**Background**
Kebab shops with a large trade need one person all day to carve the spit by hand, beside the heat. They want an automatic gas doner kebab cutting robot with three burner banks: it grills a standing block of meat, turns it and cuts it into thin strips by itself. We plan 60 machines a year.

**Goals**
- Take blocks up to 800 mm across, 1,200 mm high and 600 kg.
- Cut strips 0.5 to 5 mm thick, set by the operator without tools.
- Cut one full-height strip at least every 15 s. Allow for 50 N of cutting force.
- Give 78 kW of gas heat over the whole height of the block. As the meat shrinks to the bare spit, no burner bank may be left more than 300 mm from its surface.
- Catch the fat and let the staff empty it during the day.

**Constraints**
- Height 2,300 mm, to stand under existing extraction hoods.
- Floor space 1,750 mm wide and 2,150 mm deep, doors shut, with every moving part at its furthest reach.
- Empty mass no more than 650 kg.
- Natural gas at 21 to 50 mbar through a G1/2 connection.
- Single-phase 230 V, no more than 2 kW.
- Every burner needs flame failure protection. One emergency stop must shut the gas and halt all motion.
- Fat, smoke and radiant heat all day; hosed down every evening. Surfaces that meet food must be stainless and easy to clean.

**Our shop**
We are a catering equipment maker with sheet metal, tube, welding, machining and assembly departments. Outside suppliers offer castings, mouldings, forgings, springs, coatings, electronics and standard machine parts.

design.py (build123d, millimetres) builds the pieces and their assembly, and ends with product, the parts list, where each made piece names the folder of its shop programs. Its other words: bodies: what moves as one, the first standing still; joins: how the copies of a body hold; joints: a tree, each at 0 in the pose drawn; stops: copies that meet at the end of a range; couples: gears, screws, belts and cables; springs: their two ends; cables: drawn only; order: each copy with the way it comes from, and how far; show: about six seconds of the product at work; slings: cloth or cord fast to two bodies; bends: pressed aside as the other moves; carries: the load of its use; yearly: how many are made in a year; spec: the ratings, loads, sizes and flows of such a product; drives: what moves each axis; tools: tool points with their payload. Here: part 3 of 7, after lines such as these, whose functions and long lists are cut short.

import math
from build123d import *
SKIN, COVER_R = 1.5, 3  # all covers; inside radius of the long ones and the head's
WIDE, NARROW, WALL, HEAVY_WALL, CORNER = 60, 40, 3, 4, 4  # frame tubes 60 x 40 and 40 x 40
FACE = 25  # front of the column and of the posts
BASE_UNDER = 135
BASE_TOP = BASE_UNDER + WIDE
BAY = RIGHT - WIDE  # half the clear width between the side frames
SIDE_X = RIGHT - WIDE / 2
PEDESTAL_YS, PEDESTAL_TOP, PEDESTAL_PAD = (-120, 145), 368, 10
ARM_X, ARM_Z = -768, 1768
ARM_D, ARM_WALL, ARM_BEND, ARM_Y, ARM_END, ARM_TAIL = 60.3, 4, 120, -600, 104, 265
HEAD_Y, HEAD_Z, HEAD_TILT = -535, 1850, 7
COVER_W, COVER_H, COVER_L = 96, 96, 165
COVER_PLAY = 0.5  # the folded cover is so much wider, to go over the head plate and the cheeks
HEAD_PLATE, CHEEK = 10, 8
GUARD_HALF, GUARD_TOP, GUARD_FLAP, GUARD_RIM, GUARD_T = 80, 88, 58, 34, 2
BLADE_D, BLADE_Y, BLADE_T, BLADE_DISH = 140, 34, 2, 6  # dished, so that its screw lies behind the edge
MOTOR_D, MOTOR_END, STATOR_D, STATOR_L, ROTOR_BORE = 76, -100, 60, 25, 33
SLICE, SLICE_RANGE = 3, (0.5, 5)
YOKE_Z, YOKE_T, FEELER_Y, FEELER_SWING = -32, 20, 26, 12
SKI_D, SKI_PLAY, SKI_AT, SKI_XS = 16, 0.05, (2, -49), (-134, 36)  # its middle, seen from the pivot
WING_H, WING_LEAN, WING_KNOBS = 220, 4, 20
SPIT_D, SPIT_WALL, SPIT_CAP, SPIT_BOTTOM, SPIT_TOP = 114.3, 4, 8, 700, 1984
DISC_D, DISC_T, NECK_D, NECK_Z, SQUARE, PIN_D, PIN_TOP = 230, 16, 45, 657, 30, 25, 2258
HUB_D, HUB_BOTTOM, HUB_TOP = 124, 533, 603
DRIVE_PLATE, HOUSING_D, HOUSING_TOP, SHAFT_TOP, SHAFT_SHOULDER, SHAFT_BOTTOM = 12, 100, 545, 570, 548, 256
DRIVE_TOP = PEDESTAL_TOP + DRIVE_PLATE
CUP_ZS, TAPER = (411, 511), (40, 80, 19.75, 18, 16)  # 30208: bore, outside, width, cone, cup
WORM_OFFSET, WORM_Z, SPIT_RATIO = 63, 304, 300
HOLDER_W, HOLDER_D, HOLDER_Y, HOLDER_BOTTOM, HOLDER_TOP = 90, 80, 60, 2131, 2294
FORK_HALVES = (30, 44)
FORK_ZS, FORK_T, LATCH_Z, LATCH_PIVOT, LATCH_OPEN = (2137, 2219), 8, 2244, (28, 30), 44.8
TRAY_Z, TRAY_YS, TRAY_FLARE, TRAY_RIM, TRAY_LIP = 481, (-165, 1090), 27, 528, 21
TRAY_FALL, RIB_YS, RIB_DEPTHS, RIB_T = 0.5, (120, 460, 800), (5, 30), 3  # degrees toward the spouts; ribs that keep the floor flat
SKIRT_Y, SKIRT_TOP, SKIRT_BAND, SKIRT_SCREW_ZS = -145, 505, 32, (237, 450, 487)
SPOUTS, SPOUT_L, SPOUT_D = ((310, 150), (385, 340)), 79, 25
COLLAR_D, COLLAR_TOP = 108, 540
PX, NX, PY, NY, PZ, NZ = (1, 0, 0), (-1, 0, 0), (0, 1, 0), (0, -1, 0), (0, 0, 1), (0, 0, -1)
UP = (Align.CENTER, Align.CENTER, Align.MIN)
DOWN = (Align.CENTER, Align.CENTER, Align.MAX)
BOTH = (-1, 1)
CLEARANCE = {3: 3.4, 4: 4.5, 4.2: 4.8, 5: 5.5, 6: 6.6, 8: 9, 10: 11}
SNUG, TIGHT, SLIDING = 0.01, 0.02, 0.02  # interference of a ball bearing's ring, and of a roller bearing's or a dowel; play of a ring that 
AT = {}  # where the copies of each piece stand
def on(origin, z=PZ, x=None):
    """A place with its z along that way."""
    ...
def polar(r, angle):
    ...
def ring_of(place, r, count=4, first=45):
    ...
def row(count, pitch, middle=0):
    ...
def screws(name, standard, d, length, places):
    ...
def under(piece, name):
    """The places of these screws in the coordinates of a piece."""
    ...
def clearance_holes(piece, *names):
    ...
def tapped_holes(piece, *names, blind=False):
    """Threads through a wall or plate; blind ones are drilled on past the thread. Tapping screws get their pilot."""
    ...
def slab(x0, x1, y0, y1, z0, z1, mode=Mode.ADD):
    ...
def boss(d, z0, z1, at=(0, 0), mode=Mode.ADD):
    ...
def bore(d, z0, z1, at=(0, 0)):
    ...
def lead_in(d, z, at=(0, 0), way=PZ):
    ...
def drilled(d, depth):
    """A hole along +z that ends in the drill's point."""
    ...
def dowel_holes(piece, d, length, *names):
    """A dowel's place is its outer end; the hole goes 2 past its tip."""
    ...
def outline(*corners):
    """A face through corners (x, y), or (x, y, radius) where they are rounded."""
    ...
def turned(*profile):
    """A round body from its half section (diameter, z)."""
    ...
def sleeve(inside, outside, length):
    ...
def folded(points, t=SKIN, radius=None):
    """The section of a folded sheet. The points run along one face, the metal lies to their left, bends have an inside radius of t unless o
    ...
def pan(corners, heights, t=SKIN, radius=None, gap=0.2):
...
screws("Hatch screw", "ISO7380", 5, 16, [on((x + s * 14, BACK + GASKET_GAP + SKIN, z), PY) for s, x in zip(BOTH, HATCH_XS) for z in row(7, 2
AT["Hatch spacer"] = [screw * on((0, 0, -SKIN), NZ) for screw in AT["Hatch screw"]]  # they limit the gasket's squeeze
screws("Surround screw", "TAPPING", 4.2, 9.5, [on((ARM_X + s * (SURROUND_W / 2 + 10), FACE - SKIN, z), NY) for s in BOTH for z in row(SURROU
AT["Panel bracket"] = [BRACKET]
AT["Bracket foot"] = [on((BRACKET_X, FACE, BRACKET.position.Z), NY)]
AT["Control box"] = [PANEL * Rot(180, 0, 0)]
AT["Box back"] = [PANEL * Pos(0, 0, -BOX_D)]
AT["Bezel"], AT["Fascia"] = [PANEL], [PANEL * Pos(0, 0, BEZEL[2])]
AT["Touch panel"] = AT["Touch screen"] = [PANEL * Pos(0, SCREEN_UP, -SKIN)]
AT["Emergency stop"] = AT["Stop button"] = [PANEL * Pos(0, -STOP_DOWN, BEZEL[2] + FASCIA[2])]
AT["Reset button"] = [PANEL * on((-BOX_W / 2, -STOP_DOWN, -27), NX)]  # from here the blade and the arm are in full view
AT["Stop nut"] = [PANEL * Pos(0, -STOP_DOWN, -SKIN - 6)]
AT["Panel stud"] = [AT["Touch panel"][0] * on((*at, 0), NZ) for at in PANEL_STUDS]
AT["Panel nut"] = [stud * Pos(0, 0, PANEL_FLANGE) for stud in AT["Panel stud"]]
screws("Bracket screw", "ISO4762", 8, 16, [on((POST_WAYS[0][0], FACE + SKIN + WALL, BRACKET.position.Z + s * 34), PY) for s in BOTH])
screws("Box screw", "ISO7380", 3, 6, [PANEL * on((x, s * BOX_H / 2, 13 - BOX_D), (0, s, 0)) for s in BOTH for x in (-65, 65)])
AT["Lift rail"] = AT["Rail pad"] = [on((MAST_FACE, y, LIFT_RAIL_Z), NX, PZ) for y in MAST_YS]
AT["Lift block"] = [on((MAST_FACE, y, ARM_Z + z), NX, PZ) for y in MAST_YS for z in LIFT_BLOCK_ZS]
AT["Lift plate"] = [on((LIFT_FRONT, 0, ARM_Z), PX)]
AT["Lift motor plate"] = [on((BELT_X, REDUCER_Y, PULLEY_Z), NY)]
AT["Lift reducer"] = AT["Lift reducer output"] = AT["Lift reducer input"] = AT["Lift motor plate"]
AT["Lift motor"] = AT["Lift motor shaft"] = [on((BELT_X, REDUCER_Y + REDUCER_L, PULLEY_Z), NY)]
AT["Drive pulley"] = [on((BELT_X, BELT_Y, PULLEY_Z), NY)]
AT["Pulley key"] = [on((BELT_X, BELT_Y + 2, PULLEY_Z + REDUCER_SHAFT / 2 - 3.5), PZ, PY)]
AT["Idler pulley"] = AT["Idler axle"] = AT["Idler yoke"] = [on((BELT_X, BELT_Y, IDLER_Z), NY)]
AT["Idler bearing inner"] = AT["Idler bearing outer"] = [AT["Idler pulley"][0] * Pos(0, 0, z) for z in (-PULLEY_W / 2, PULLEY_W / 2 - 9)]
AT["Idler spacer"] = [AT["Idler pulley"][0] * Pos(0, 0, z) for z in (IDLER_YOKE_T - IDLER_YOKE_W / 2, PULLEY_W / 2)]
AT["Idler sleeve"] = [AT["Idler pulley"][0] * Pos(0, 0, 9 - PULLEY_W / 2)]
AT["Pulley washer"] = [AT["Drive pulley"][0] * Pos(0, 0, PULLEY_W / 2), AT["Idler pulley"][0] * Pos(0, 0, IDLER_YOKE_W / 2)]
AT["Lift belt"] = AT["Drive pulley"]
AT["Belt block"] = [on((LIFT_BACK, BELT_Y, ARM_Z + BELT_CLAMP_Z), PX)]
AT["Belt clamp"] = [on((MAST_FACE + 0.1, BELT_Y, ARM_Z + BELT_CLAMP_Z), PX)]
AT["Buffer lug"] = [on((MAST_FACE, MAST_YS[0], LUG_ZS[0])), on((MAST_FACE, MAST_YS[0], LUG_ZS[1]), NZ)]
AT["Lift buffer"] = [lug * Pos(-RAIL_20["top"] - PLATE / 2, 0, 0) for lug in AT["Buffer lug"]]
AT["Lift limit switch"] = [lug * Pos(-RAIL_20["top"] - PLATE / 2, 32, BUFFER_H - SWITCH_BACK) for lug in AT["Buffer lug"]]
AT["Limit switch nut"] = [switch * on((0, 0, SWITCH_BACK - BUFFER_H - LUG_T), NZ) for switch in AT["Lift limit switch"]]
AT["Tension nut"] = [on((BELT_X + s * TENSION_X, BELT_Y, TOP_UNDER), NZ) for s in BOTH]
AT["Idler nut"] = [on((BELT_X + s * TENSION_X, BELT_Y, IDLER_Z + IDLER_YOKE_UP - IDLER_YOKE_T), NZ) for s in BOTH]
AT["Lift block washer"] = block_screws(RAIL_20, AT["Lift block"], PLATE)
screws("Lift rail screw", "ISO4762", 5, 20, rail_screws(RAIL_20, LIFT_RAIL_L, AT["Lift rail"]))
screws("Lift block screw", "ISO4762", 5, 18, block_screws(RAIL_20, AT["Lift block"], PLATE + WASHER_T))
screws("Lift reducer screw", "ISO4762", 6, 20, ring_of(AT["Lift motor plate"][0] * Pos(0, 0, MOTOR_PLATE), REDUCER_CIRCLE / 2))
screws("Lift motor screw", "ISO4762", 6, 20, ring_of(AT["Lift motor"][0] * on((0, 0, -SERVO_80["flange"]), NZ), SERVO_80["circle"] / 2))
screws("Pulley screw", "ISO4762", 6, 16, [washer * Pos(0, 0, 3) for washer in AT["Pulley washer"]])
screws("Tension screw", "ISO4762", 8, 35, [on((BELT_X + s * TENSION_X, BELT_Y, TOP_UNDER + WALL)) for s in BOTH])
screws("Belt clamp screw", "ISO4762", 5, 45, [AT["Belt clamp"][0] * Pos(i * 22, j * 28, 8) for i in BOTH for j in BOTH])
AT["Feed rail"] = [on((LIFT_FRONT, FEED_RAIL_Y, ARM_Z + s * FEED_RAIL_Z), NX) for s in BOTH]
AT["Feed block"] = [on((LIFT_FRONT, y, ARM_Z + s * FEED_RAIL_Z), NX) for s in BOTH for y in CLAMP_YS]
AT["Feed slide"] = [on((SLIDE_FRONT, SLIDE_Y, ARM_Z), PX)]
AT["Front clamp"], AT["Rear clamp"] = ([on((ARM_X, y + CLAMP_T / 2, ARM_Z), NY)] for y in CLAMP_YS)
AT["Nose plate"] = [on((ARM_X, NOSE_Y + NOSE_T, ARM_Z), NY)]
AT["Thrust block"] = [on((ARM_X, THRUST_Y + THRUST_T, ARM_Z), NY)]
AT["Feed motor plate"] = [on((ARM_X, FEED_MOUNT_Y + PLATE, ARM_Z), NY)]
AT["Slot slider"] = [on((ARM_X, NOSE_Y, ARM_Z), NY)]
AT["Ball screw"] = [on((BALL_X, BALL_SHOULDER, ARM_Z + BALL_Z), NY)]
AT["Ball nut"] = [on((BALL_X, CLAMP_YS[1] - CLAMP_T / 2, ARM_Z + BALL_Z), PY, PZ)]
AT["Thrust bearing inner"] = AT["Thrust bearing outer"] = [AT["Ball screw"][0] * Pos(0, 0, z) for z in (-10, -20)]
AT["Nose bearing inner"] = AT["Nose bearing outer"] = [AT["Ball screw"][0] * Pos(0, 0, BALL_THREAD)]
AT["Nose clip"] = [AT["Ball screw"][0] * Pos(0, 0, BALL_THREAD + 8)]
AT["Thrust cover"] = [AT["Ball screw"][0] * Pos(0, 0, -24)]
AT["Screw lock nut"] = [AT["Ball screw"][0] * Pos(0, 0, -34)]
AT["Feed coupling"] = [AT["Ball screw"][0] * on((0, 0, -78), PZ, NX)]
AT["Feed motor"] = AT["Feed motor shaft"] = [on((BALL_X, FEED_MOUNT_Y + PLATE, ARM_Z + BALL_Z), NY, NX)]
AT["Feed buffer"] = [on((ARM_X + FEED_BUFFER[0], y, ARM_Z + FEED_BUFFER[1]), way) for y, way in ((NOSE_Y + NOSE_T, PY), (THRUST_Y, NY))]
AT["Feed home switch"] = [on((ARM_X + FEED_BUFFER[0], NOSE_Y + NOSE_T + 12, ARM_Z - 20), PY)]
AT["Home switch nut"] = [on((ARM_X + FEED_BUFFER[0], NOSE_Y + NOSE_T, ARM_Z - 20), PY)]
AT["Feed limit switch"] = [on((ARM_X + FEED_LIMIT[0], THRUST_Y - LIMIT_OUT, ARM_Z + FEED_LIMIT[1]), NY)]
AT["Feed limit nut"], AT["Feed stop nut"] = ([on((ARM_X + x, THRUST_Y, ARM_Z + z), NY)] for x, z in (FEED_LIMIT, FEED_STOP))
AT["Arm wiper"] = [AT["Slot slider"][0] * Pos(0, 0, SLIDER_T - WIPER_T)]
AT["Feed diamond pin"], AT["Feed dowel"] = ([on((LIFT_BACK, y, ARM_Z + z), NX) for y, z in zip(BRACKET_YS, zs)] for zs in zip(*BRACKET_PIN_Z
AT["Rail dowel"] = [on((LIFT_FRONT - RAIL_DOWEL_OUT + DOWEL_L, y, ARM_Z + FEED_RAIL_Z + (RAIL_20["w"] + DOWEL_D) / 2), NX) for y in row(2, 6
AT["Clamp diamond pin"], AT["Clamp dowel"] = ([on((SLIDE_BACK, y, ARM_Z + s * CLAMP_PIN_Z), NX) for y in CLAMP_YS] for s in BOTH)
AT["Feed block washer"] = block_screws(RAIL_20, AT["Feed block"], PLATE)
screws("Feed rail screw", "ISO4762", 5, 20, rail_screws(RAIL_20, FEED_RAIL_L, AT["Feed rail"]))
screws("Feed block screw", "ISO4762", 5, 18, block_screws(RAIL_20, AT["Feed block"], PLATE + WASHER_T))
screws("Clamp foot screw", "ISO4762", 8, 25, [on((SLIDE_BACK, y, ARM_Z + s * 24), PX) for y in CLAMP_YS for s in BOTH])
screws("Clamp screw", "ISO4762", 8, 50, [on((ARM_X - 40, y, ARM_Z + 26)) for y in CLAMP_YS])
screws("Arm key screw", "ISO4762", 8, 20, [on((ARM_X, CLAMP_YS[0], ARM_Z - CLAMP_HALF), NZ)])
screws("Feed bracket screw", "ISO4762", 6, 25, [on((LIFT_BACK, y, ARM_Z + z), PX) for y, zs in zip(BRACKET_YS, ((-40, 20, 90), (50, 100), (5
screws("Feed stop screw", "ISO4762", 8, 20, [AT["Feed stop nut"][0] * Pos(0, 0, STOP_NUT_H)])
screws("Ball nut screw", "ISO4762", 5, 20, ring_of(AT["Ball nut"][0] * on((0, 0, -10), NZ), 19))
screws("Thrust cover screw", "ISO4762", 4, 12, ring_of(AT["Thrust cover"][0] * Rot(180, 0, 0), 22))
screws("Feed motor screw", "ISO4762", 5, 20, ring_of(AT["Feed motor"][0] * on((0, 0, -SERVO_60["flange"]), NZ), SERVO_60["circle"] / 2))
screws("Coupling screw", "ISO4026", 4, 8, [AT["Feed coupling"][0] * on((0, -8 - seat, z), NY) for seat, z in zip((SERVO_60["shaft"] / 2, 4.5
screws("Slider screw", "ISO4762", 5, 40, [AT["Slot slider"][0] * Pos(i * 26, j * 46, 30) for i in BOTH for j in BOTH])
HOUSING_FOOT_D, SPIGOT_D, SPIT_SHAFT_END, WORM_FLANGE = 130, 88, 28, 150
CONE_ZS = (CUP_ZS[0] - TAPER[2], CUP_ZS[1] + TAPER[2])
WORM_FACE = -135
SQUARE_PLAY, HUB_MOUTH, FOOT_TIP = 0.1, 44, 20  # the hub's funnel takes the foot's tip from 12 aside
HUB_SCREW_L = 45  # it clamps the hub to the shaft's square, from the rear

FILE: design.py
AT["Drive plate"] = [on((0, 0, PEDESTAL_TOP))]
AT["Bearing housing"] = [on((0, 0, DRIVE_TOP))]
AT["Spit shaft"] = [on((0, 0, SHAFT_BOTTOM))]
AT["Spit bearing cup"] = AT["Spit bearing cone"] = [on((0, 0, CUP_ZS[0]), NZ), on((0, 0, CUP_ZS[1]))]
AT["Spit lock nut"] = [on((0, 0, CONE_ZS[0] - 9))]
AT["Spit seal"] = [on((0, 0, HOUSING_TOP - 8))]
AT["Worm gearbox"] = AT["Worm wheel"] = [on((0, 0, WORM_Z))]
AT["Worm shaft"] = AT["Spit motor"] = AT["Spit motor shaft"] = [on((WORM_FACE, WORM_OFFSET, WORM_Z), PX, NZ)]
AT["Spit key"] = [on((SPIT_SHAFT_END / 2 - 4, 0, WORM_Z), PX, PZ)]
AT["Spit hub"] = [on((0, 0, HUB_BOTTOM))]
screws("Pedestal screw", "ISO4762", 10, 25, [on((s * 14, y, DRIVE_TOP)) for y in PEDESTAL_YS for s in BOTH])
screws("Housing screw", "ISO10642", 6, 20, ring_of(on((0, 0, PEDESTAL_TOP), NZ), 56, 6, 0))
screws("Gearbox screw", "ISO4762", 8, 25, ring_of(on((0, 0, DRIVE_TOP)), 88))
screws("Spit motor screw", "ISO4762", 5, 20, ring_of(AT["Spit motor"][0] * on((0, 0, -SERVO_60["flange"]), NZ), SERVO_60["circle"] / 2))
screws("Hub screw", "ISO4026", 10, HUB_SCREW_L, [on((0, SQUARE / 2 + HUB_SCREW_L, (SHAFT_SHOULDER + SHAFT_TOP) / 2), PY)])


def make_drive_plate():
    with BuildPart() as drive_plate:
        add(plate(DRIVE_PLATE, (-35, STUB_ENDS[0], 8), (35, STUB_ENDS[0], 8), (110, -80, 15), (110, 80, 15), (35, STUB_ENDS[1], 8), (-35, STUB_ENDS[1], 8), (-110, 80, 15), (-110, -80, 15)))
        Hole(SPIGOT_D / 2 + 0.02)
        clearance_holes("Drive plate", "Pedestal screw", "Housing screw", "Gearbox screw")
    return drive_plate.part


def make_bearing_housing():
    top, low, high, seat = HOUSING_TOP - DRIVE_TOP, CUP_ZS[0] - DRIVE_TOP, CUP_ZS[1] - DRIVE_TOP, TAPER[1] - TIGHT
    with BuildPart() as housing:
        add(turned((seat + 1.5, -4), (SPIGOT_D - 1, -4), (SPIGOT_D, -3.5), (SPIGOT_D, 0), (HOUSING_FOOT_D, 0), (HOUSING_FOOT_D, 12), (HOUSING_D, 12), (HOUSING_D, top - 1), (HOUSING_D - 2, top),
                   (seat + 1.5, top), (seat, top - 0.75), (seat, high), (70, high), (70, low), (seat, low), (seat, -3.25)))
        tapped_holes("Bearing housing", "Housing screw")
    return housing.part


def make_spit_shaft():
    z = lambda height: height - SHAFT_BOTTOM
    d, thread_end = TAPER[0], CONE_ZS[0] - 11
    with BuildPart() as shaft:
        add(turned((0, 0), (SPIT_SHAFT_END - 2, 0), (SPIT_SHAFT_END - 0.02, 1), (SPIT_SHAFT_END - 0.02, z(thread_end)), (d - 2, z(thread_end)), (d, z(thread_end + 1)), (d, z(CONE_ZS[0])), (d - 2.4, z(CONE_ZS[0])),
                   (d - 2.4, z(CONE_ZS[0] + 3)), (d, z(CONE_ZS[0] + 3)), (d, z(CUP_ZS[1] - 2)), (d + TIGHT, z(CUP_ZS[1])), (d + TIGHT, z(CONE_ZS[1])), (50, z(CONE_ZS[1])), (50, z(SHAFT_SHOULDER)), (40, z(SHAFT_SHOULDER)), (40, z(SHAFT_TOP - 1)), (38, z(SHAFT_TOP)), (0, z(SHAFT_TOP))))
        with BuildSketch(Plane.XY.offset(z(SHAFT_SHOULDER))):
            Rectangle(60, 60)
            Rectangle(SQUARE, SQUARE, mode=Mode.SUBTRACT)
        extrude(amount=SHAFT_TOP - SHAFT_SHOULDER, mode=Mode.SUBTRACT)
        with under("Spit shaft", "Spit key"):
            add(make_key(8, 7, 70), mode=Mode.SUBTRACT)
    return shaft.part


def make_taper_cup():
    _, outside, _, _, cup = TAPER
    return turned((outside, 0), (outside, cup), (73, cup), (65, 0))


def make_taper_cone():
    inside, _, width, cone, cup = TAPER
    return turned((inside, width - cone), (50, width - cone), (65.7, width - cone), (72.8, cup), (56, width), (inside, width))


def make_spit_lock_nut():
    with BuildPart() as nut:
        add(turned((TAPER[0], 0), (56, 0), (58, 1), (58, 7), (50, 9), (TAPER[0], 9)))
        with PolarLocations(29, 4):
            Box(5, 6, 20, mode=Mode.SUBTRACT)
    return nut.part


def make_worm_gearbox():
    top, half = PEDESTAL_TOP - WORM_Z, WORM_FLANGE / 2
    with BuildPart() as case:
        extrude(outline(*rounded(-68, 68, -68, WORM_OFFSET + 35, 20)), 50, both=True)
        boss(110, 0, top - 5)
        extrude(Pos(0, 0, top - 14) * outline(*rounded(-half, half, -half, half, 10)), 14, dir=PZ)
        boss(SPIGOT_D, top, top + 3)
        with Locations(on((WORM_FACE, WORM_OFFSET, 0), PX)):
            Cylinder(30, 70, align=UP)  # planetary first stage
            Box(60, 60, 18, align=UP)
            Cylinder(SERVO_60["pilot"] / 2 + 0.02, 4, align=UP, mode=Mode.SUBTRACT)
            Cylinder(12.9, 190, align=UP, mode=Mode.SUBTRACT)
            with PolarLocations(SERVO_60["circle"] / 2, 4, 45):
                Cylinder(2.5, 15, align=UP, mode=Mode.SUBTRACT)
        bore(45.1, -50, top + 3)
        bore(104, -15.1, 15.1)
        for k in range(4):
            bore(8, top - 14, top, polar(88, 45 + 90 * k))
    return case.part


def make_worm_wheel():
    with BuildPart() as wheel:
        add(turned((SPIT_SHAFT_END, -50), (45, -50), (45, -15), (100, -15), (100, 15), (45, 15), (45, 56), (SPIT_SHAFT_END, 56)))
        slab(0, SPIT_SHAFT_END / 2 + 3.3, -4, 4, -50, 56, Mode.SUBTRACT)
    return wheel.part


def make_worm_shaft():
    with BuildPart() as worm:
        add(turned((0, 5), (24, 5), (24, 108), (25.6, 110), (25.6, 160), (24, 162), (24, 189), (0, 189)))
        keyed_bore(SERVO_60, 5, 31)
    return worm.part


def make_spit_hub():
    """Its skirt sheds fat outside the tray's collar; the square passes right through."""
    top, recess, half, pilot = HUB_TOP - HUB_BOTTOM, SHAFT_SHOULDER - HUB_BOTTOM, (SQUARE + SQUARE_PLAY) / 2, SQUARE + 1
    with BuildPart() as hub:
        add(turned((COLLAR_D + 6, 0), (HUB_D - 1, 0), (HUB_D, 0.5), (HUB_D, top - 4), (HUB_D - 8, top), (HUB_MOUTH, top), (pilot, top - (HUB_MOUTH - pilot) / 2), (pilot, recess), (COLLAR_D + 6, recess)))
        slab(-half, half, -half, half, 0, top, Mode.SUBTRACT)
        with under("Spit hub", "Hub screw"):
            Cylinder(5, 2 * HUB_SCREW_L + 10, mode=Mode.SUBTRACT)
    return hub.part


# ---------------------------------------------------------------- spit and its holder
HOLDER_PLATE, LATCH_T, POST_D = (64, 158, 6), 6, 16
HOLDER_FACE = HOLDER_Y - HOLDER_PLATE[2]
HOLDER_SCREW_X, HOLDER_SCREW_ZS, HOLDER_SLOT = 17, (2158, 2268), 5  # the holder is set up or down by so much to suit its spit
HOLDER_EAR = ((2186, 2208), (2212, 2232), 76, 24)  # heights of its root and of its tip, its reach, and the width of its tip
# An index plunger under the latch's handle springs into a slot in it, so the turning pin can't drag the latch open; the upper fork locates both pivot and plunger
LOCK_AT, LOCK_D, LOCK_THREAD, LOCK_PIN, LOCK_TRAVEL, LOCK_SLOT = (68, 28), 12, 24, 6, 6, (9, 7)
POST_SPIGOT_D, POST_SPIGOT_L, POST_PLAY = 10, 7, 0.04
LATCH_SHOULDER, LATCH_GAP, POST_RECESS_D = 10, 0.9, 8.1  # the shoulder of an ISO 7379 screw 8 x 10 seats in a recess of the post, and leaves the wave washer this gap
POST_RECESS = LATCH_SHOULDER - LATCH_T - LATCH_GAP
AT["Spit tube"] = [on((0, 0, SPIT_BOTTOM))]
AT["Spit disc"] = [on((0, 0, SPIT_BOTTOM - DISC_T))]
AT["Spit foot"] = [on((0, 0, SHAFT_TOP))]
AT["Spit cap"] = [on((0, 0, SPIT_TOP - SPIT_CAP))]
AT["Spit pin"] = [on((0, 0, SPIT_TOP - 150))]
AT["Spit web"] = [on((0, 0, SPIT_TOP - 145))]
AT["Holder plate"] = [on((0, HOLDER_Y, HOLDER_BOTTOM + 2), NY)]
AT["Lower fork"], AT["Upper fork"] = ([on((0, 0, z))] for z in FORK_ZS)
AT["Latch post"] = [on((*LATCH_PIVOT, FORK_ZS[1] + FORK_T))]
AT["Latch"] = [on((*LATCH_PIVOT, LATCH_Z))]
AT["Latch washer"] = [on((*LATCH_PIVOT, LATCH_Z + LATCH_T))]
AT["Latch lock"] = AT["Lock pin"] = [on((*LOCK_AT, FORK_ZS[1]), NZ)]
screws("Holder screw", "ISO7380", 8, 20, [on((s * HOLDER_SCREW_X, HOLDER_FACE, z), NY) for s in BOTH for z in HOLDER_SCREW_ZS])
AT["Holder nut"] = [screw * on((0, 0, -HOLDER_PLATE[2] - HEAVY_WALL), NZ) for screw in AT["Holder screw"]]
screws("Latch screw", "ISO7379", 6, LATCH_SHOULDER + SHOULDER_THREAD[6], [on((*LATCH_PIVOT, LATCH_Z + LATCH_T + LATCH_GAP))])


def make_spit_tube():
    return sleeve(SPIT_D - 2 * SPIT_WALL, SPIT_D, SPIT_TOP - SPIT_CAP - SPIT_BOTTOM)


def make_spit_disc():
    return sleeve(NECK_D - 4.7, DISC_D, DISC_T)

def make_spit_cap():
    return sleeve(PIN_D + 0.3, SPIT_D, SPIT_CAP)


def make_spit_web():
    return sleeve(PIN_D + 0.3, SPIT_D - 2 * SPIT_WALL - 1.3, SPIT_CAP)


def make_spit_foot():
    neck, seat = NECK_Z - SHAFT_TOP, SPIT_BOTTOM - DISC_T - SHAFT_TOP
    with BuildPart() as foot:
        add(turned((0, 0), (FOOT_TIP, 0), (40, (40 - FOOT_TIP) / 2), (40, neck), (NECK_D, neck), (NECK_D, seat), (NECK_D - 5, seat), (NECK_D - 5, seat + DISC_T + 5), (NECK_D - 7, seat + DISC_T + 6), (0, seat + DISC_T + 6)))
        with BuildSketch():
            Rectangle(60, 60)
            Rectangle(SQUARE, SQUARE, mode=Mode.SUBTRACT)
        extrude(amount=neck - 6, mode=Mode.SUBTRACT)
    return foot.part


def make_spit_pin():
    length = PIN_TOP - SPIT_TOP + 150
    return turned((0, 0), (PIN_D, 0), (PIN_D, length - 2), (PIN_D - 4, length), (0, length))


def make_holder_plate():
    (w, h, t), (root, tip, reach, wide), z = HOLDER_PLATE, HOLDER_EAR, AT["Holder plate"][0].position.Z
    ear = [(w / 2, root[0] - z), (reach, tip[0] - z, 4), (reach, tip[1] - z, 2), (reach - wide, tip[1] - z, 2), (reach - wide, tip[1] - 10 - z), (w / 2, root[1] - z)]
    with BuildPart() as holder:
        add(plate(t, (-w / 2, 0, 4), (w / 2, 0, 4), *ear, (w / 2, h, 4), (-w / 2, h, 4)))
        with BuildSketch():
            with Locations(*[(s * HOLDER_SCREW_X, height - z) for s in BOTH for height in HOLDER_SCREW_ZS]):
                SlotCenterToCenter(2 * HOLDER_SLOT, CLEARANCE[8], rotation=90)
        extrude(amount=t, mode=Mode.SUBTRACT)
    return holder.part


def make_latch_lock():
    with BuildPart() as body:
        add(turned((0, 0), (LOCK_D, 0), (LOCK_D, 0.9 - LOCK_THREAD), (LOCK_D - 1.8, -LOCK_THREAD), (0, -LOCK_THREAD)))
        with BuildSketch():
            RegularPolygon(7, 6, major_radius=False)
        extrude(amount=7)
        Hole(LOCK_PIN / 2 + 0.03)
    return body.part


def make_lock_pin():
    tip = -LOCK_THREAD - LOCK_TRAVEL
    return turned((0, tip), (LOCK_PIN - 1, tip), (LOCK_PIN, tip + 0.5), (LOCK_PIN, 7.3), (15, 7.3), (15, 16), (25, 21), (25, 26), (17, 31.3), (0, 31.3))


def make_fork(half, *ear):
    r, root = PIN_D / 2 + 0.3, min(half, 30) - 2
    with BuildPart() as fork:
        add(plate(FORK_T, (-half, -20, 10), (half, -20, 10), *(ear or [(half, HOLDER_FACE - 10, 5), (root, HOLDER_FACE)]), (-root, HOLDER_FACE), (-half, HOLDER_FACE - 10, 5)))
        bore(2 * r, 0, FORK_T)
        extrude(outline((-r, 0), (-r, -12), (-r - 3, -20), (r + 3, -20), (r, -12), (r, 0)), FORK_T, dir=PZ, mode=Mode.SUBTRACT)
    return fork.part


def make_upper_fork():
    half, front, tip = FORK_HALVES[1], LOCK_AT[1] - LOCK_D, LOCK_AT[0] + LOCK_D
    with BuildPart() as fork:
        add(make_fork(half, (half, front, 5), (tip, front, 8), (tip, LOCK_AT[1] + LOCK_D, 5), (HOLDER_EAR[2], HOLDER_FACE)))
        bore(POST_SPIGOT_D, 0, FORK_T, LATCH_PIVOT)
        bore(LOCK_D, 0, FORK_T, LOCK_AT)
    return fork.part


def make_latch_post():
    length = LATCH_Z - FORK_ZS[1] - FORK_T
    with BuildPart() as post:
        add(turned((0, -POST_SPIGOT_L), (POST_SPIGOT_D - POST_PLAY, -POST_SPIGOT_L), (POST_SPIGOT_D - POST_PLAY, 0), (POST_D, 0), (POST_D, length - 0.5), (POST_D - 1, length), (0, length)))
        bore(POST_RECESS_D, length - POST_RECESS, length)
        tapped_holes("Latch post", "Latch screw", blind=True)
    return post.part


def make_latch():
    """A lever whose hook closes round the front of the spit's pin; its slot is struck from the pivot, so the pin's push goes into the pivot and only its drag into the lock."""
    reach = math.hypot(*LATCH_PIVOT)
    pin_angle = math.degrees(math.atan2(-LATCH_PIVOT[1], -LATCH_PIVOT[0]))
    lock = Vector(*LOCK_AT) - Vector(*LATCH_PIVOT)
    with BuildPart() as latch:
        add(plate(LATCH_T, (-45, -28), (-53, -40, 4), (-30, -62, 12), (5, -62, 20), (30, -24, 10), (112, -14, 6), (112, 2, 6), (10, 14, 8), (-16, 6, 8)))
        with BuildSketch():
            SlotArc(Edge.make_circle(reach, start_angle=pin_angle - 50, end_angle=pin_angle), PIN_D + 0.4)
            with Locations(lock):  # the plunger's slot points at the pivot
                SlotOverall(*LOCK_SLOT, rotation=math.degrees(math.atan2(lock.Y, lock.X)))
        extrude(amount=LATCH_T, mode=Mode.SUBTRACT)
        Hole(4.03)
    return latch.part


# ---------------------------------------------------------------- tray and skirt
TRAY_HALF = BAY - TRAY_FLARE
TRAY = Pos(0, 0, TRAY_Z + round(TRAY_HALF * math.sin(math.radians(TRAY_FALL)), 1)) * Rot(0, TRAY_FALL, 0)  # the floor's underside, lowest at its right edge
COLLAR_L = round(COLLAR_TOP - TRAY.position.Z - SKIN)
AT["Tray"] = [TRAY]
AT["Tray collar"] = [TRAY * Pos(0, 0, SKIN)]
AT["Tray rib"] = [TRAY * on((0, y, 0), PY) for y in RIB_YS]
AT["Spout"] = [TRAY * Pos(*at, -SPOUT_L) for at in SPOUTS]
AT["Drain plug"] = [TRAY * Pos(*SPOUTS[1], SKIN)]
AT["Fat pail"] = [on((*SPOUTS[0], BASE_TOP + SHELF_PLATE))]
AT["Skirt"] = [on((0, SKIRT_Y, BASE_UNDER))]
AT["Skirt band"] = [on((x, SKIRT_Y + SKIN, SKIRT_TOP - SKIRT_BAND), PX) for x in (-BAY - 2 * SKIN, BAY + SKIN)]
AT["Tray ledge"] = [TRAY * on((0, SKIRT_Y, 0), PX)]
screws("Skirt screw", "ISO7380", 5, 16, [on((s * SIDE_X, FACE - SKIN, z), NY) for s in BOTH for z in SKIRT_SCREW_ZS])
screws("Band screw", "TAPPING", 4.2, 9.5, [on((s * (BAY + 2 * SKIN), 0, SKIRT_SCREW_ZS[-1]), (s, 0, 0)) for s in BOTH])
screws("Ledge screw", "TAPPING", 4.2, 9.5, [TRAY * on((x, SKIRT_Y - SKIN, -13), NY) for x in row(3, 382)])
screws("Tray screw", "ISO7380", 5, 16, [on((s * (BAY - SKIN), y, TRAY_RIM - 9), (-s, 0, 0)) for s in BOTH for y in (205, 605, 1005)])


def make_tray():
    """The corners are welded tight and polished. Its sides stand upright, and spring enough to suit the frame."""
    floor, bend, (y0, y1) = TRAY_HALF, COVER_R + SKIN, TRAY_YS
    level = lambda x, z: tuple((TRAY.inverse() * Pos(x, 0, z)).position)[::2]
    left, right = ([level(s * BAY, z) for z in (TRAY_RIM, TRAY_Z + TRAY_FLARE)] for s in BOTH)
    with BuildPart() as tray:
        extrude(Plane.XZ.offset(-y0) * folded([*left, (-floor, 0), (floor, 0), *right[::-1]], radius=COVER_R), y1 - y0, dir=PY)
        extrude(Plane.YZ * folded([(y0 - bend, bend + 2), (y0 - bend, 0), (y1 + bend, 0), (y1 + bend, bend + 2)], radius=COVER_R), floor - 2, both=True)
        for y in (y0 - COVER_R, y1 + bend):  # the lips follow the flare, and their tops are level
            tops = [level(s * (floor + TRAY_LIP - 2), TRAY_Z + TRAY_LIP) for s in (1, -1)]
            extrude(Plane.XZ.offset(-y) * outline((2 - floor, bend + 1), (floor - 2, bend + 1), *tops), SKIN, dir=NY)
        bore(COLLAR_D - 4, 0, SKIN)
        for at in SPOUTS:
            bore(SPOUT_D - 3, 0, SKIN, at)
        clearance_holes("Tray", "Tray screw")
    return tray.part


def make_tray_rib():
    (end, middle), half = RIB_DEPTHS, TRAY_HALF - 4
    return plate(RIB_T, (-half, 0), (half, 0), (half, end), (half / 4, middle, 100), (-half / 4, middle, 100), (-half, end))


def make_tray_collar():
    return sleeve(COLLAR_D - 4, COLLAR_D, COLLAR_L)


def make_spout():
    return sleeve(SPOUT_D - 3, SPOUT_D, SPOUT_L)


def make_drain_plug():
    """Drawn at its free size; the spout squeezes it. It is pulled by its knob."""
    return turned((0, -12), (SPOUT_D - 5, -12), (SPOUT_D - 0.5, -8), (SPOUT_D - 0.5, 0), (SPOUT_D + 5, 0), (SPOUT_D + 3, 2), (10, 3), (10, 12), (20, 15), (20, 19), (14, 22), (0, 22))


def make_fat_pail():
    """Gastronorm GN 1/4, 265 x 162 x 200."""
    with BuildPart() as pail:
        for inset, mode in ((0, Mode.ADD), (0.8, Mode.SUBTRACT)):
            loft([Pos(0, 0, z) * outline(*rounded(inset - x, x - inset, inset - y, y - inset, 18)) for x, y, z in ((116, 66, inset), (124, 73, 200))], mode=mode)
        with BuildSketch(Plane.XY.offset(199)):
            RectangleRounded(265, 162, 16)
            RectangleRounded(246.6, 144.6, 18, mode=Mode.SUBTRACT)
        extrude(amount=1)
    return pail.part


def make_skirt():
    x, depth, ear = BAY + SKIN, FACE - SKIN - SKIRT_Y, SIDE_X + 14
    with BuildPart() as skirt:
        extrude(folded([(-ear, depth), (-x, depth), (-x, -SKIN), (x, -SKIN), (x, depth), (ear, depth)]), SKIRT_TOP - BASE_UNDER, dir=PZ)
        with under("Skirt", "Tray"):  # the tray passes over the front
            slab(-ear, ear, SKIRT_Y - 5, SKIRT_Y + 6, 0, 2 * TRAY_LIP, Mode.SUBTRACT)
        slab(-ear, ear, depth - 6, depth + 5, 0, WIDE + 2, Mode.SUBTRACT)  # the ears stand above the base
        clearance_holes("Skirt", "Skirt screw", "Ledge screw")
        tapped_holes("Skirt", "Band screw")
    return skirt.part


def make_skirt_band():
    with BuildPart() as band:
        add(plate(SKIN, *rounded(0, FACE - SKIRT_Y - 5 * SKIN, 0, SKIRT_BAND, 1)))
        clearance_holes("Skirt band", "Band screw")
    return band.part


def make_tray_ledge():
    with BuildPart() as ledge:
        extrude(folded([(20, 0), (0, 0), (0, -24)], 2), BAY - 45, both=True)
        tapped_holes("Tray ledge", "Ledge screw")
    return ledge.part


# ---------------------------------------------------------------- arm and cutting head
HEAD = Pos(0, HEAD_Y, HEAD_Z) * Rot(HEAD_TILT, 0, 0)  # y along the spindle toward the meat, from the head plate's face
SPINDLE = HEAD * on((0, 0, 0), PY)
ARM_IN_HEAD = tuple((HEAD.inverse() * Pos(0, ARM_Y, ARM_Z)).position)[1:]
ARM_LEGS = (ARM_TAIL - ARM_Y - ARM_BEND, ARM_END - ARM_X - ARM_BEND)
ARM_KEY_D, PLUG_SCREW_AT = 8.2, 7
HEAD_HALF, HEAD_BOTTOM, COVER_HALF = COVER_W / 2 - SKIN, -43, (COVER_W + COVER_PLAY) / 2
PLUG_T, WING_BRACKET_T, EAR_T = 10, 4, 3
SIDE_WING = Pos(ARM_END + PLUG_T, ARM_Y, ARM_Z) * Rot(-WING_LEAN, 0, 0)
SPIGOT, STATOR_Y, BEARING_YS, CAP_T, HUB_Y, SPINDLE_END, HUB_FLANGE = 44, -55, (-19, -96), 6, 4, 16, 11
BLADE_SEAT = BLADE_Y - BLADE_DISH
TOMMY_D, TOMMY_Y = 6, BLADE_SEAT - HUB_FLANGE / 2  # for a blade change, a rod through the guard's rim locks the hub
DEFLECTOR_L, DEFLECTOR_ANGLE = 31, 18  # it peels the slice off the blade's back and sends it down between the feeler and the arm
PIN_HOLE, PIN_SEAT, O_RING_Y, O_RING_GROOVE = 4 - TIGHT, 4 + SLIDING, MOTOR_END + 5, (56.8, 2.7)
SOCKET_Z, SOCKET_D, SOCKET_FLANGE, PLUG_IN, PLUG_BEND, PLUG_LEG = 22, 17, 3, 12, 29, 27
HEAD_SCREW_X, HEAD_SCREW_ZS = HEAD_HALF - CHEEK / 2, (-34, 2)  # with two dowels, they hold the whole head on the arm's cheeks
GUIDE_X, GUIDE_D, GUIDE_L, ADJUSTER_X, LOCK_NUT_H = -59, 12, 40, -81, 6
WAVE_GAP = 1.25  # the lock nut leaves the wave washer, 1.6 high when free, pressing with about 90 N
YOKE_YS = (SLICE_RANGE[1] - SLICE - HEAD_PLATE - GUIDE_L, SLICE_RANGE[0] - SLICE - HEAD_PLATE - LOCK_NUT_H)  # the guide pin's washer and the lock nut end its travel
LEVER_X, LEVER_T, FEELER_PIN_D, FEELER_PIN_L, BUSH_D, BUSH_FLANGE, YOKE_LUG_Y, FORK_END = -122, 20, 12, 45, 14, 1, 14, -104
FEELER_PLAY = 0.05  # the bushes' bore is E10, so that the m6 pin still turns freely when they are pressed in
PIN_END_X, END_WASHER = LEVER_X - LEVER_T / 2 + FEELER_PIN_L, (6.4, 18, 1.6)
LEG_XS = (PIN_END_X - BUSH_FLANGE, LEVER_X + LEVER_T / 2 + BUSH_FLANGE + 0.2)
YOKE_RELIEF_D, YOKE_RELIEFS = 6, ((LEG_XS[0] + 2, YOKE_YS[1] + 2), (LEG_XS[1] - 2, YOKE_LUG_Y + 2))  # room for the cutter in the yoke's corners
SENSOR_Y, SENSOR_L, SPRING_Y, SPRING_TOP, SPRING_D, SPRING_WIRE, SPRING_L = -10, 45, 5, -26, 7, 0.8, 23.5
MAGNET_D, MAGNET_T, MAGNET_SUNK = 8, 4, 1.5  # the sensor reads this magnet in the lever's tail, 2 to 10 from its face, through the aluminium round it
ARM_PORTS = {"Arm grommet": (0, 150, 14, 9), "Sensor grommet": (LEVER_X, 85, 8, 4)}  # where the head's leads enter the tube: x, angle, hole and lead
for grommet, (x, angle, *_) in ARM_PORTS.items():
    AT[grommet] = [on((x, ARM_Y, ARM_Z), (0, *polar(1, angle))) * Pos(0, 0, ARM_D / 2)]
TAIL = Rot(0, 0, FEELER_SWING) * Pos(-FEELER_Y, -YOKE_T / 2)  # the top of the lever's tail, which ends the swing flat against the yoke
LEVER_RELIEF = tuple((TAIL * Pos(YOKE_LUG_Y - 1.5, 2)).position)[:2]  # room for the cutter
AT["Arm"] = [on((ARM_X, ARM_TAIL, ARM_Z))]
AT["Arm plug"] = [SIDE_WING * on((-PLUG_T, 0, 0), PX)]
AT["Wing bracket"] = [SIDE_WING * on((0, 0, 0), PX)]
AT["Side wing"] = [SIDE_WING * Pos(0, 0, 9)]
AT["Wing knob"] = [SIDE_WING * on((WING_BRACKET_T, 0, s * WING_KNOBS), PX) for s in BOTH]
AT["Head plate"] = [HEAD * on((0, 0, 0), NY)]
AT["Cheek"] = [HEAD * on((x, 0, 0), PX) for x in (-HEAD_HALF, HEAD_HALF - CHEEK)]
AT["Head dowel"] = [HEAD * on((s * HEAD_SCREW_X, -2, sum(HEAD_SCREW_ZS) / 2), NY) for s in BOTH]
AT["Head cover"] = [HEAD * on((0, 0, COVER_H / 2), NZ)]
AT["Guard"] = [HEAD]
AT["Guard ear"] = [HEAD * on((-GUARD_HALF, 8, 0), NY)]
for part in ("Motor housing", "Motor cap", "Spindle", "Blade hub", "Blade stator", "Blade rotor"):
    AT[part] = [SPINDLE]
AT["Front bearing inner"] = AT["Front bearing outer"] = [SPINDLE * Pos(0, 0, BEARING_YS[0])]
AT["Rear bearing inner"] = AT["Rear bearing outer"] = [SPINDLE * Pos(0, 0, BEARING_YS[1])]
AT["Spindle seal"] = [SPINDLE * Pos(0, 0, -7)]
AT["Motor socket"] = [HEAD * on((0, MOTOR_END - CAP_T, SOCKET_Z), NY)]
AT["Motor plug"] = [AT["Motor socket"][0] * Pos(0, 0, 2 * SOCKET_FLANGE)]
AT["Cap seal"] = [SPINDLE * Pos(0, 0, O_RING_Y)]
AT["Hub pin"] = [SPINDLE * on((-13, 0, (HUB_Y + SPINDLE_END) / 2), PX)]
AT["Drive pin"] = [SPINDLE * Pos(0, 18, BLADE_SEAT + BLADE_T - 8)]
AT["Blade"] = [SPINDLE * Pos(0, 0, BLADE_SEAT)]
AT["Blade screw"] = [SPINDLE * Pos(0, 0, BLADE_SEAT + BLADE_T)]
AT["Feeler yoke"] = [HEAD * Pos(0, 0, YOKE_Z - YOKE_T / 2)]
AT["Feeler bush"] = [HEAD * on((x, FEELER_Y, YOKE_Z), way) for x, way in zip(LEG_XS, (PX, NX))]
AT["Feeler lever"] = [HEAD * on((LEVER_X - LEVER_T / 2, FEELER_Y, YOKE_Z), PX)]
AT["Feeler"] = [HEAD * on((SKI_XS[0], FEELER_Y, YOKE_Z), PX) * Pos(*SKI_AT)]
AT["Feeler pin"] = [HEAD * on((PIN_END_X, FEELER_Y, YOKE_Z), PX)]
AT["Guide pin"] = [HEAD * on((GUIDE_X, -HEAD_PLATE - GUIDE_L, YOKE_Z), NY)]
AT["Pin washer"] = AT["Feeler pin"] + AT["Guide pin"]
AT["Feeler magnet"] = [AT["Feeler lever"][0] * TAIL * on((SENSOR_Y, -MAGNET_SUNK, LEVER_T / 2), NY)]
AT["Feeler knob"] = [AT["Feeler lever"][0] * on((SKI_AT[0] - SKI_D / 2 - 12, SKI_AT[1], LEVER_T / 2), NX)]
AT["Feeler spring"] = [HEAD * on((LEVER_X, SPRING_Y, SPRING_TOP), NZ)]
AT["Feeler sensor"] = [HEAD * on((LEVER_X, SENSOR_Y, YOKE_Z - YOKE_T / 2 + 0.6), NZ)]
AT["Sensor nut"] = [HEAD * on((LEVER_X, SENSOR_Y, YOKE_Z + YOKE_T / 2), PZ, PY)]
AT["Sensor plug"] = [AT["Feeler sensor"][0] * on((0, 0, PLUG_IN - SENSOR_L), NZ)]
AT["Thickness washer"] = [HEAD * on((ADJUSTER_X, YOKE_YS[0], YOKE_Z), NY)]
AT["Thickness screw"] = [AT["Thickness washer"][0] * Pos(0, 0, WAVE_GAP)]
AT["Thickness nut"] = [HEAD * on((ADJUSTER_X, YOKE_YS[1], YOKE_Z), PY)]

screws("Pin screw", "ISO7380", 6, 10, [washer * Pos(0, 0, END_WASHER[2]) for washer in AT["Pin washer"]])
screws("Head screw", "ISO4762", 5, 20, [HEAD * on((s * HEAD_SCREW_X, GUARD_T, z), PY) for s in BOTH for z in HEAD_SCREW_ZS])
screws("Motor housing screw", "ISO4762", 5, 20, ring_of(SPINDLE * Pos(0, 0, GUARD_T), 30))
screws("Motor cap screw", "ISO4762", 4, 12, ring_of(SPINDLE * on((0, 0, MOTOR_END - CAP_T), NZ), 34))
screws("Socket screw", "ISO4762", 3, 8, [AT["Motor socket"][0] * Pos(s * 14, 0, SOCKET_FLANGE) for s in BOTH])
screws("Side wing screw", "ISO7380", 4, 6, [AT["Side wing"][0] * on((-GUARD_T, 39, s * 75), NX) for s in BOTH])
screws("Cover screw", "ISO7380", 4, 6, [HEAD * on((s * COVER_HALF, -120, -38), (s, 0, 0)) for s in BOTH])


def make_arm():
    with BuildPart() as arm:
        with BuildSketch(mode=Mode.PRIVATE) as section:
            Circle(ARM_D / 2)
            Circle(ARM_D / 2 - ARM_WALL, mode=Mode.SUBTRACT)
        extrude(Plane.XZ * section.sketch, ARM_LEGS[0])
        revolve(Plane.XZ.offset(ARM_LEGS[0]) * section.sketch, Axis((ARM_BEND, -ARM_LEGS[0], 0), PZ), 90)
        extrude(Plane((ARM_BEND, ARM_Y - ARM_TAIL, 0), PY, PX) * section.sketch, ARM_LEGS[1])
        chamfer([end.outer_wire().edge() for end in arm.faces().filter_by(GeomType.PLANE)], 0.5)
        clearance_holes("Arm", "Plug screw")
        with under("Arm", "Arm key screw"):
            Cylinder(ARM_KEY_D / 2, 25, align=DOWN, mode=Mode.SUBTRACT)
        for grommet, (_, _, hole, _) in ARM_PORTS.items():
            with under("Arm", grommet):
                Cylinder(hole / 2, ARM_D / 2, mode=Mode.SUBTRACT)
    return arm.part


def make_port_grommet(name):
    _, _, hole, lead = ARM_PORTS[name]
    return make_grommet(hole, ARM_WALL + 1.5, lead)


def make_arm_plug():
    inside = ARM_D - 2 * ARM_WALL - 0.5
    with BuildPart() as plug:
        add(turned((0, -4), (inside - 2, -4), (inside, -3), (inside, 0), (ARM_D, 0), (ARM_D, PLUG_T - 2), (ARM_D - 4, PLUG_T), (0, PLUG_T)))
        for s in BOTH:
            bore(6, -4, PLUG_T, (0, s * WING_KNOBS))
    return plug.part


def make_wing_bracket():
    with BuildPart() as bracket:
        add(plate(WING_BRACKET_T, (-20, -86, 32), (46, -86), (46, 108), (-20, 108, 32)))
        for s in BOTH:
            bore(CLEARANCE[6], 0, WING_BRACKET_T, (0, s * WING_KNOBS))
            for z in (40, 60):  # other heights for the wing
                bore(CLEARANCE[6], 0, WING_BRACKET_T, (0, s * z))
        Hole(CLEARANCE[6] / 2)
        tapped_holes("Wing bracket", "Side wing screw")
    return bracket.part


def make_side_wing():
    root = Vector(0, 48)
    knee = root + Vector(*polar(56, 30))
    tip = knee + Vector(*polar(24, 75))
    with BuildPart() as wing:
        extrude(folded([(0, 33), tuple(root), tuple(knee), tuple(tip)], GUARD_T), WING_H / 2, both=True)
        fillet(wing.edges().filter_by(lambda e: abs(e.length - GUARD_T) < 1e-3 and (e.center() - tip - Vector(0, 0, e.center().Z)).length < GUARD_T), 10)
        clearance_holes("Side wing", "Side wing screw")
    return wing.part


def make_thumb_screw(head, high, d, length):
    return turned((0, high), (head - 2, high), (head, high - 1), (head, 1), (head - 2, 0), (d, 0), (d, 1 - length), (d - 1.2, -length), (0, -length))


def make_head_plate():
    """Its arm on the left carries the feeler's yoke, and ends in a fork that keeps the yoke from turning."""
    half, slot, prong, root = HEAD_HALF, YOKE_T / 2 + 0.125, YOKE_T / 2 + 8, LEG_XS[0] + 1
    fork = [(FORK_END, YOKE_Z + prong, 3), (FORK_END, YOKE_Z + slot, 1), (root, YOKE_Z + slot), (root, YOKE_Z - slot), (FORK_END, YOKE_Z - slot, 1), (FORK_END, YOKE_Z - prong, 3)]
    with BuildPart() as head_plate:
        add(plate(HEAD_PLATE, (half, HEAD_BOTTOM, 3), (half, half, 3), (-half, half, 3), (-half, YOKE_Z + prong), *fork, (ADJUSTER_X, YOKE_Z - prong, 5), (GUIDE_X - 10, HEAD_BOTTOM, 5)))
        Hole(SPIGOT / 2 + 0.02)
        lead_in(SPIGOT + 0.04, HEAD_PLATE)
        bore(6, 0, HEAD_PLATE, (ADJUSTER_X, YOKE_Z))
        with under("Head plate", "Head dowel"):
            Cylinder(PIN_SEAT / 2, 2 * HEAD_PLATE, mode=Mode.SUBTRACT)
        bore(GUIDE_D - TIGHT, 0, HEAD_PLATE, (GUIDE_X, YOKE_Z))
        clearance_holes("Head plate", "Motor housing screw", "Head screw")
    return head_plate.part


def make_cheek():
    with BuildPart() as cheek:
        add(plate(CHEEK, (-132, -48, 3), (ARM_IN_HEAD[0], -48), (ARM_IN_HEAD[0], -60), (-42, -60), (-HEAD_PLATE, HEAD_BOTTOM), (-HEAD_PLATE, 10), (-132, -24, 3)))
        bore(ARM_D + 0.1, 0, CHEEK, ARM_IN_HEAD)
        tapped_holes("Cheek", "Cover screw")
        tapped_holes("Cheek", "Head screw", blind=True)
        dowel_holes("Cheek", PIN_HOLE, 16, "Head dowel")
    return cheek.part


def make_head_cover():
    with BuildPart() as cover:
        add(pan(rectangle(-COVER_HALF, COVER_HALF, 0, COVER_L), (0, COVER_H, COVER_H, COVER_H), radius=COVER_R))
        with Locations(on((0, -ARM_IN_HEAD[0], COVER_H / 2 - ARM_IN_HEAD[1]), PX)):
            Cylinder(ARM_D / 2 + 16, 2 * COVER_W, mode=Mode.SUBTRACT)
        slab(-COVER_W, 0, 0, HEAD_PLATE + 0.5, COVER_H / 2 - YOKE_Z - YOKE_T / 2 - 8.5, COVER_H, Mode.SUBTRACT)  # for the head plate's arm
        clearance_holes("Head cover", "Cover screw")
    return cover.part


def make_guard():
    t, bottom = GUARD_T, HEAD_BOTTOM - 2
    tip, deflector = Vector(t, GUARD_TOP) + Vector(*polar(GUARD_FLAP, 112)), Vector(t, bottom) + Vector(*polar(DEFLECTOR_L, -DEFLECTOR_ANGLE))
    with BuildPart() as guard:
        extrude(Plane.YZ * folded([tuple(deflector), (t, bottom), (t, GUARD_TOP), tuple(tip)], t), GUARD_HALF - 2 * t, both=True)
        fillet(guard.edges().filter_by(lambda e: abs(e.length - t) < 1e-3 and e.center().Z > tip.Y - 2), 16)
        extrude(Pos(0, 0, bottom + 3) * folded([(-GUARD_HALF, GUARD_RIM), (-GUARD_HALF, 0), (GUARD_HALF, 0), (GUARD_HALF, GUARD_RIM)], t), GUARD_TOP - bottom - 6, dir=PZ)
        extrude(Plane.YZ * outline((9, GUARD_TOP - 3), (GUARD_RIM, GUARD_TOP - 30), (GUARD_RIM, GUARD_TOP - 3)), GUARD_HALF, both=True, mode=Mode.SUBTRACT)
        for d, place in ((30, on((0, 0, 0), PY)), (TOMMY_D + 0.5, on((-GUARD_HALF, TOMMY_Y, 0), PX))):
            with Locations(place):
                Cylinder(d / 2, 10, mode=Mode.SUBTRACT)
        clearance_holes("Guard", "Motor housing screw", "Head screw")
    return guard.part


def make_guard_ear():
    return plate(EAR_T, (0, -20), (0, 53), (-42, 53, 4), (-56, 34, 4), (-56, -20, 4))


def make_motor_housing():
    front, room = BEARING_YS[0] + 9, STATOR_Y + 9
    with BuildPart() as housing:
        add(turned((STATOR_D + 1.5, MOTOR_END), (MOTOR_D, MOTOR_END), (MOTOR_D, -HEAD_PLATE), (SPIGOT, -HEAD_PLATE), (SPIGOT, -1), (SPIGOT - 1.6, -0.2), (26, -0.2), (26, front), (32 + SLIDING, front), (32 + SLIDING, room + 0.75), (33.5, room),
                   (STATOR_D - 2, room), (STATOR_D - 2, STATOR_Y), (STATOR_D, STATOR_Y), (STATOR_D, MOTOR_END + 0.75)))
        tapped_holes("Motor housing", "Motor housing screw", "Motor cap screw", blind=True)
    return housing.part


def make_motor_cap():
    seat, inner = BEARING_YS[1] - 0.2, BEARING_YS[1] + 8
    with BuildPart() as cap:
        add(turned((0, MOTOR_END - CAP_T), (MOTOR_D, MOTOR_END - CAP_T), (MOTOR_D, MOTOR_END), (STATOR_D - 0.04, MOTOR_END), (STATOR_D - 0.04, inner - 0.7), (STATOR_D - 1.44, inner),
                   (29, inner), (28 + SLIDING, inner - 0.5), (28 + SLIDING, seat), (22, seat), (22, seat - 1.5), (0, seat - 1.5)))
        add(Pos(0, 0, O_RING_Y - O_RING_GROOVE[1] / 2) * sleeve(O_RING_GROOVE[0], MOTOR_D, O_RING_GROOVE[1]), mode=Mode.SUBTRACT)
        bore(10, MOTOR_END - CAP_T, inner, (0, -SOCKET_Z))
        tapped_holes("Motor cap", "Socket screw", blind=True)
        clearance_holes("Motor cap", "Motor cap screw")
    return cap.part


def make_spindle():
    (front, rear), tail = BEARING_YS, STATOR_Y - STATOR_L - 4
    with BuildPart() as spindle:
        add(turned((0, rear), (11, rear), (12 + SNUG, rear + 0.5), (12 + SNUG, rear + 8), (16, rear + 8), (16, tail), (ROTOR_BORE - 1.05, tail), (ROTOR_BORE - 0.05, tail + 0.5), (ROTOR_BORE - 0.05, STATOR_Y + 1),
                   (37, STATOR_Y + 1), (37, STATOR_Y + 4), (19, STATOR_Y + 4), (19, front), (15 + SNUG, front), (15 + SNUG, SPINDLE_END - 0.5), (14, SPINDLE_END), (0, SPINDLE_END)))
        with under("Spindle", "Hub pin"):
            Cylinder(PIN_HOLE / 2, 26, align=UP, mode=Mode.SUBTRACT)
    return spindle.part


def make_blade_stator():
    y, back = STATOR_Y, STATOR_Y - STATOR_L
    return turned((43, back), (46, back), (46, back - 4.5), (57, back - 4.5), (57, back), (STATOR_D, back), (STATOR_D, y), (57, y), (57, y + 4.5), (46, y + 4.5), (46, y), (43, y))


def make_blade_rotor():
    back = STATOR_Y - STATOR_L - 1
    return turned((ROTOR_BORE, back), (41.8, back), (41.8, STATOR_Y + 1), (ROTOR_BORE, STATOR_Y + 1))


def make_blade_hub():
    top, back = BLADE_SEAT + BLADE_T - 0.2, BLADE_SEAT - HUB_FLANGE
    with BuildPart() as hub:
        add(turned((16, HUB_Y), (26, HUB_Y), (26, back), (50, back), (50, BLADE_SEAT), (19.96, BLADE_SEAT), (19.96, top - 0.4), (19.16, top), (8, top), (8, SPINDLE_END), (15.04, SPINDLE_END), (15.04, HUB_Y + 0.5)))
        with under("Blade hub", "Hub pin"):
            Cylinder(PIN_HOLE / 2, 28, align=UP, mode=Mode.SUBTRACT)
        with under("Blade hub", "Drive pin"):
            Cylinder(PIN_HOLE / 2, 2 * HUB_FLANGE, mode=Mode.SUBTRACT)
        with Locations(*[on((s * 25, 0, TOMMY_Y), (-s, 0, 0)) for s in BOTH]):
            drilled(TOMMY_D + 0.2, 14)
    return hub.part


def make_blade():
    """Bevelled on its back."""
    face = BLADE_DISH + BLADE_T
    with BuildPart() as blade:
        add(turned((20, 0), (52, 0), (90, BLADE_DISH), (BLADE_D - 16, BLADE_DISH), (BLADE_D, face - 0.1), (BLADE_D, face), (90, face), (52, BLADE_T), (20, BLADE_T)))
        bore(4.3, 0, BLADE_T, (0, 18))
    return blade.part


def make_blade_screw():
    # Its thread is right-handed, as the shop's taps are; the drive pin carries the torque, and the blade turns the way that tightens it
    with BuildPart() as screw:
        add(turned((0, 4), (18, 4), (30, 1), (30, 0), (8, 0), (8, -12), (0, -12)))
        slab(-15, 15, -1, 1, 2, 4, Mode.SUBTRACT)
    return screw.part


def make_gland(d, flats, high, way, thread=7):
    with BuildPart() as gland:
        add(turned((way, -thread), (d, -thread), (d, 0), (flats - 1, 0), (flats - 1, high - 3), (way + 2, high), (way, high)))
        with BuildSketch():
            RegularPolygon(flats / 2, 6, major_radius=False)
            Circle(way / 2, mode=Mode.SUBTRACT)
        extrude(amount=4)
    return gland.part


def make_motor_socket():
    with BuildPart() as socket:
        add(plate(SOCKET_FLANGE, *rounded(-18, 18, -10, 10, 4)))
        boss(SOCKET_D, 0, 2 * SOCKET_FLANGE + PLUG_IN)
        clearance_holes("Motor socket", "Socket screw")
    return socket.part


def make_plug(d):
    """A keyed, angled plug with a coupling nut; its lead leaves toward -y."""
    with BuildPart() as plug:
        add(turned((d, 0), (d + 4, 0), (d + 4, PLUG_IN + 4), (d + 1, PLUG_IN + 4), (d + 1, PLUG_BEND + d / 2), (0, PLUG_BEND + d / 2), (0, PLUG_IN), (d, PLUG_IN)))
        with Locations(on((0, 0, PLUG_BEND), NY)):
            Cylinder(d / 2 - 1, PLUG_LEG, align=UP)
    return plug.part

def make_lock_nut():
    with BuildPart() as nut:
        add(make_nut(6))
        add(turned((6, NUTS[6][1]), (9.4, NUTS[6][1]), (8.4, LOCK_NUT_H), (6, LOCK_NUT_H)))  # its squeezed collar
    return nut.part


def make_feeler_yoke():
    """Its foot slides on the guide pin, close beside the screw; its leg carries the pivot, and its lug the spring and the sensor, and stops the lever both ways."""
    (back, front), (inner, outer), right, left, nose = YOKE_YS, LEG_XS, -COVER_W / 2 - 1.5, LEVER_X - 11, FEELER_Y + 11
    with BuildPart() as yoke:
        add(plate(YOKE_T, (outer, back, 5), (right, back, 2), (right, front, 2), (inner, front), (inner, nose, 1), (outer, nose, 1), (outer, YOKE_LUG_Y), (left, YOKE_LUG_Y, 3), (left, SENSOR_Y - 8, 10)))
        for at in YOKE_RELIEFS:
            bore(YOKE_RELIEF_D, 0, YOKE_T, at)
        bore(12, 0, YOKE_T, (LEVER_X, SENSOR_Y))
        bore(SPRING_D + 6, 0, 13, (LEVER_X, SPRING_Y))
        bore(SPRING_D + 0.5, 0, SPRING_TOP - YOKE_Z + YOKE_T / 2, (LEVER_X, SPRING_Y))
        for d, place, length in ((GUIDE_D + 0.03, on((GUIDE_X, back, YOKE_T / 2), PY), front - back), (CLEARANCE[6], on((ADJUSTER_X, back, YOKE_T / 2), PY), front - back),
                                 (BUSH_D - TIGHT, on((outer, FEELER_Y, YOKE_T / 2), PX), inner - outer)):
            with Locations(place):
                Cylinder(d / 2, length, align=UP, mode=Mode.SUBTRACT)
    return yoke.part


def make_feeler_bush():
    inside = FEELER_PIN_D + FEELER_PLAY
    return turned((inside, BUSH_FLANGE), (20, BUSH_FLANGE), (20, 0), (BUSH_D, 0), (BUSH_D, -7.5), (BUSH_D - 0.6, -8), (inside, -8))


def make_tapped_dowel(d, length):
    """ISO 8735; its tapped end lies on z = 0."""
    return turned((6, 0), (d - 0.8, 0), (d, -0.4), (d, 1.6 - length), (d - 0.8, -length), (0, -length), (0, -17), (5, -16), (5, -12), (6, -12))
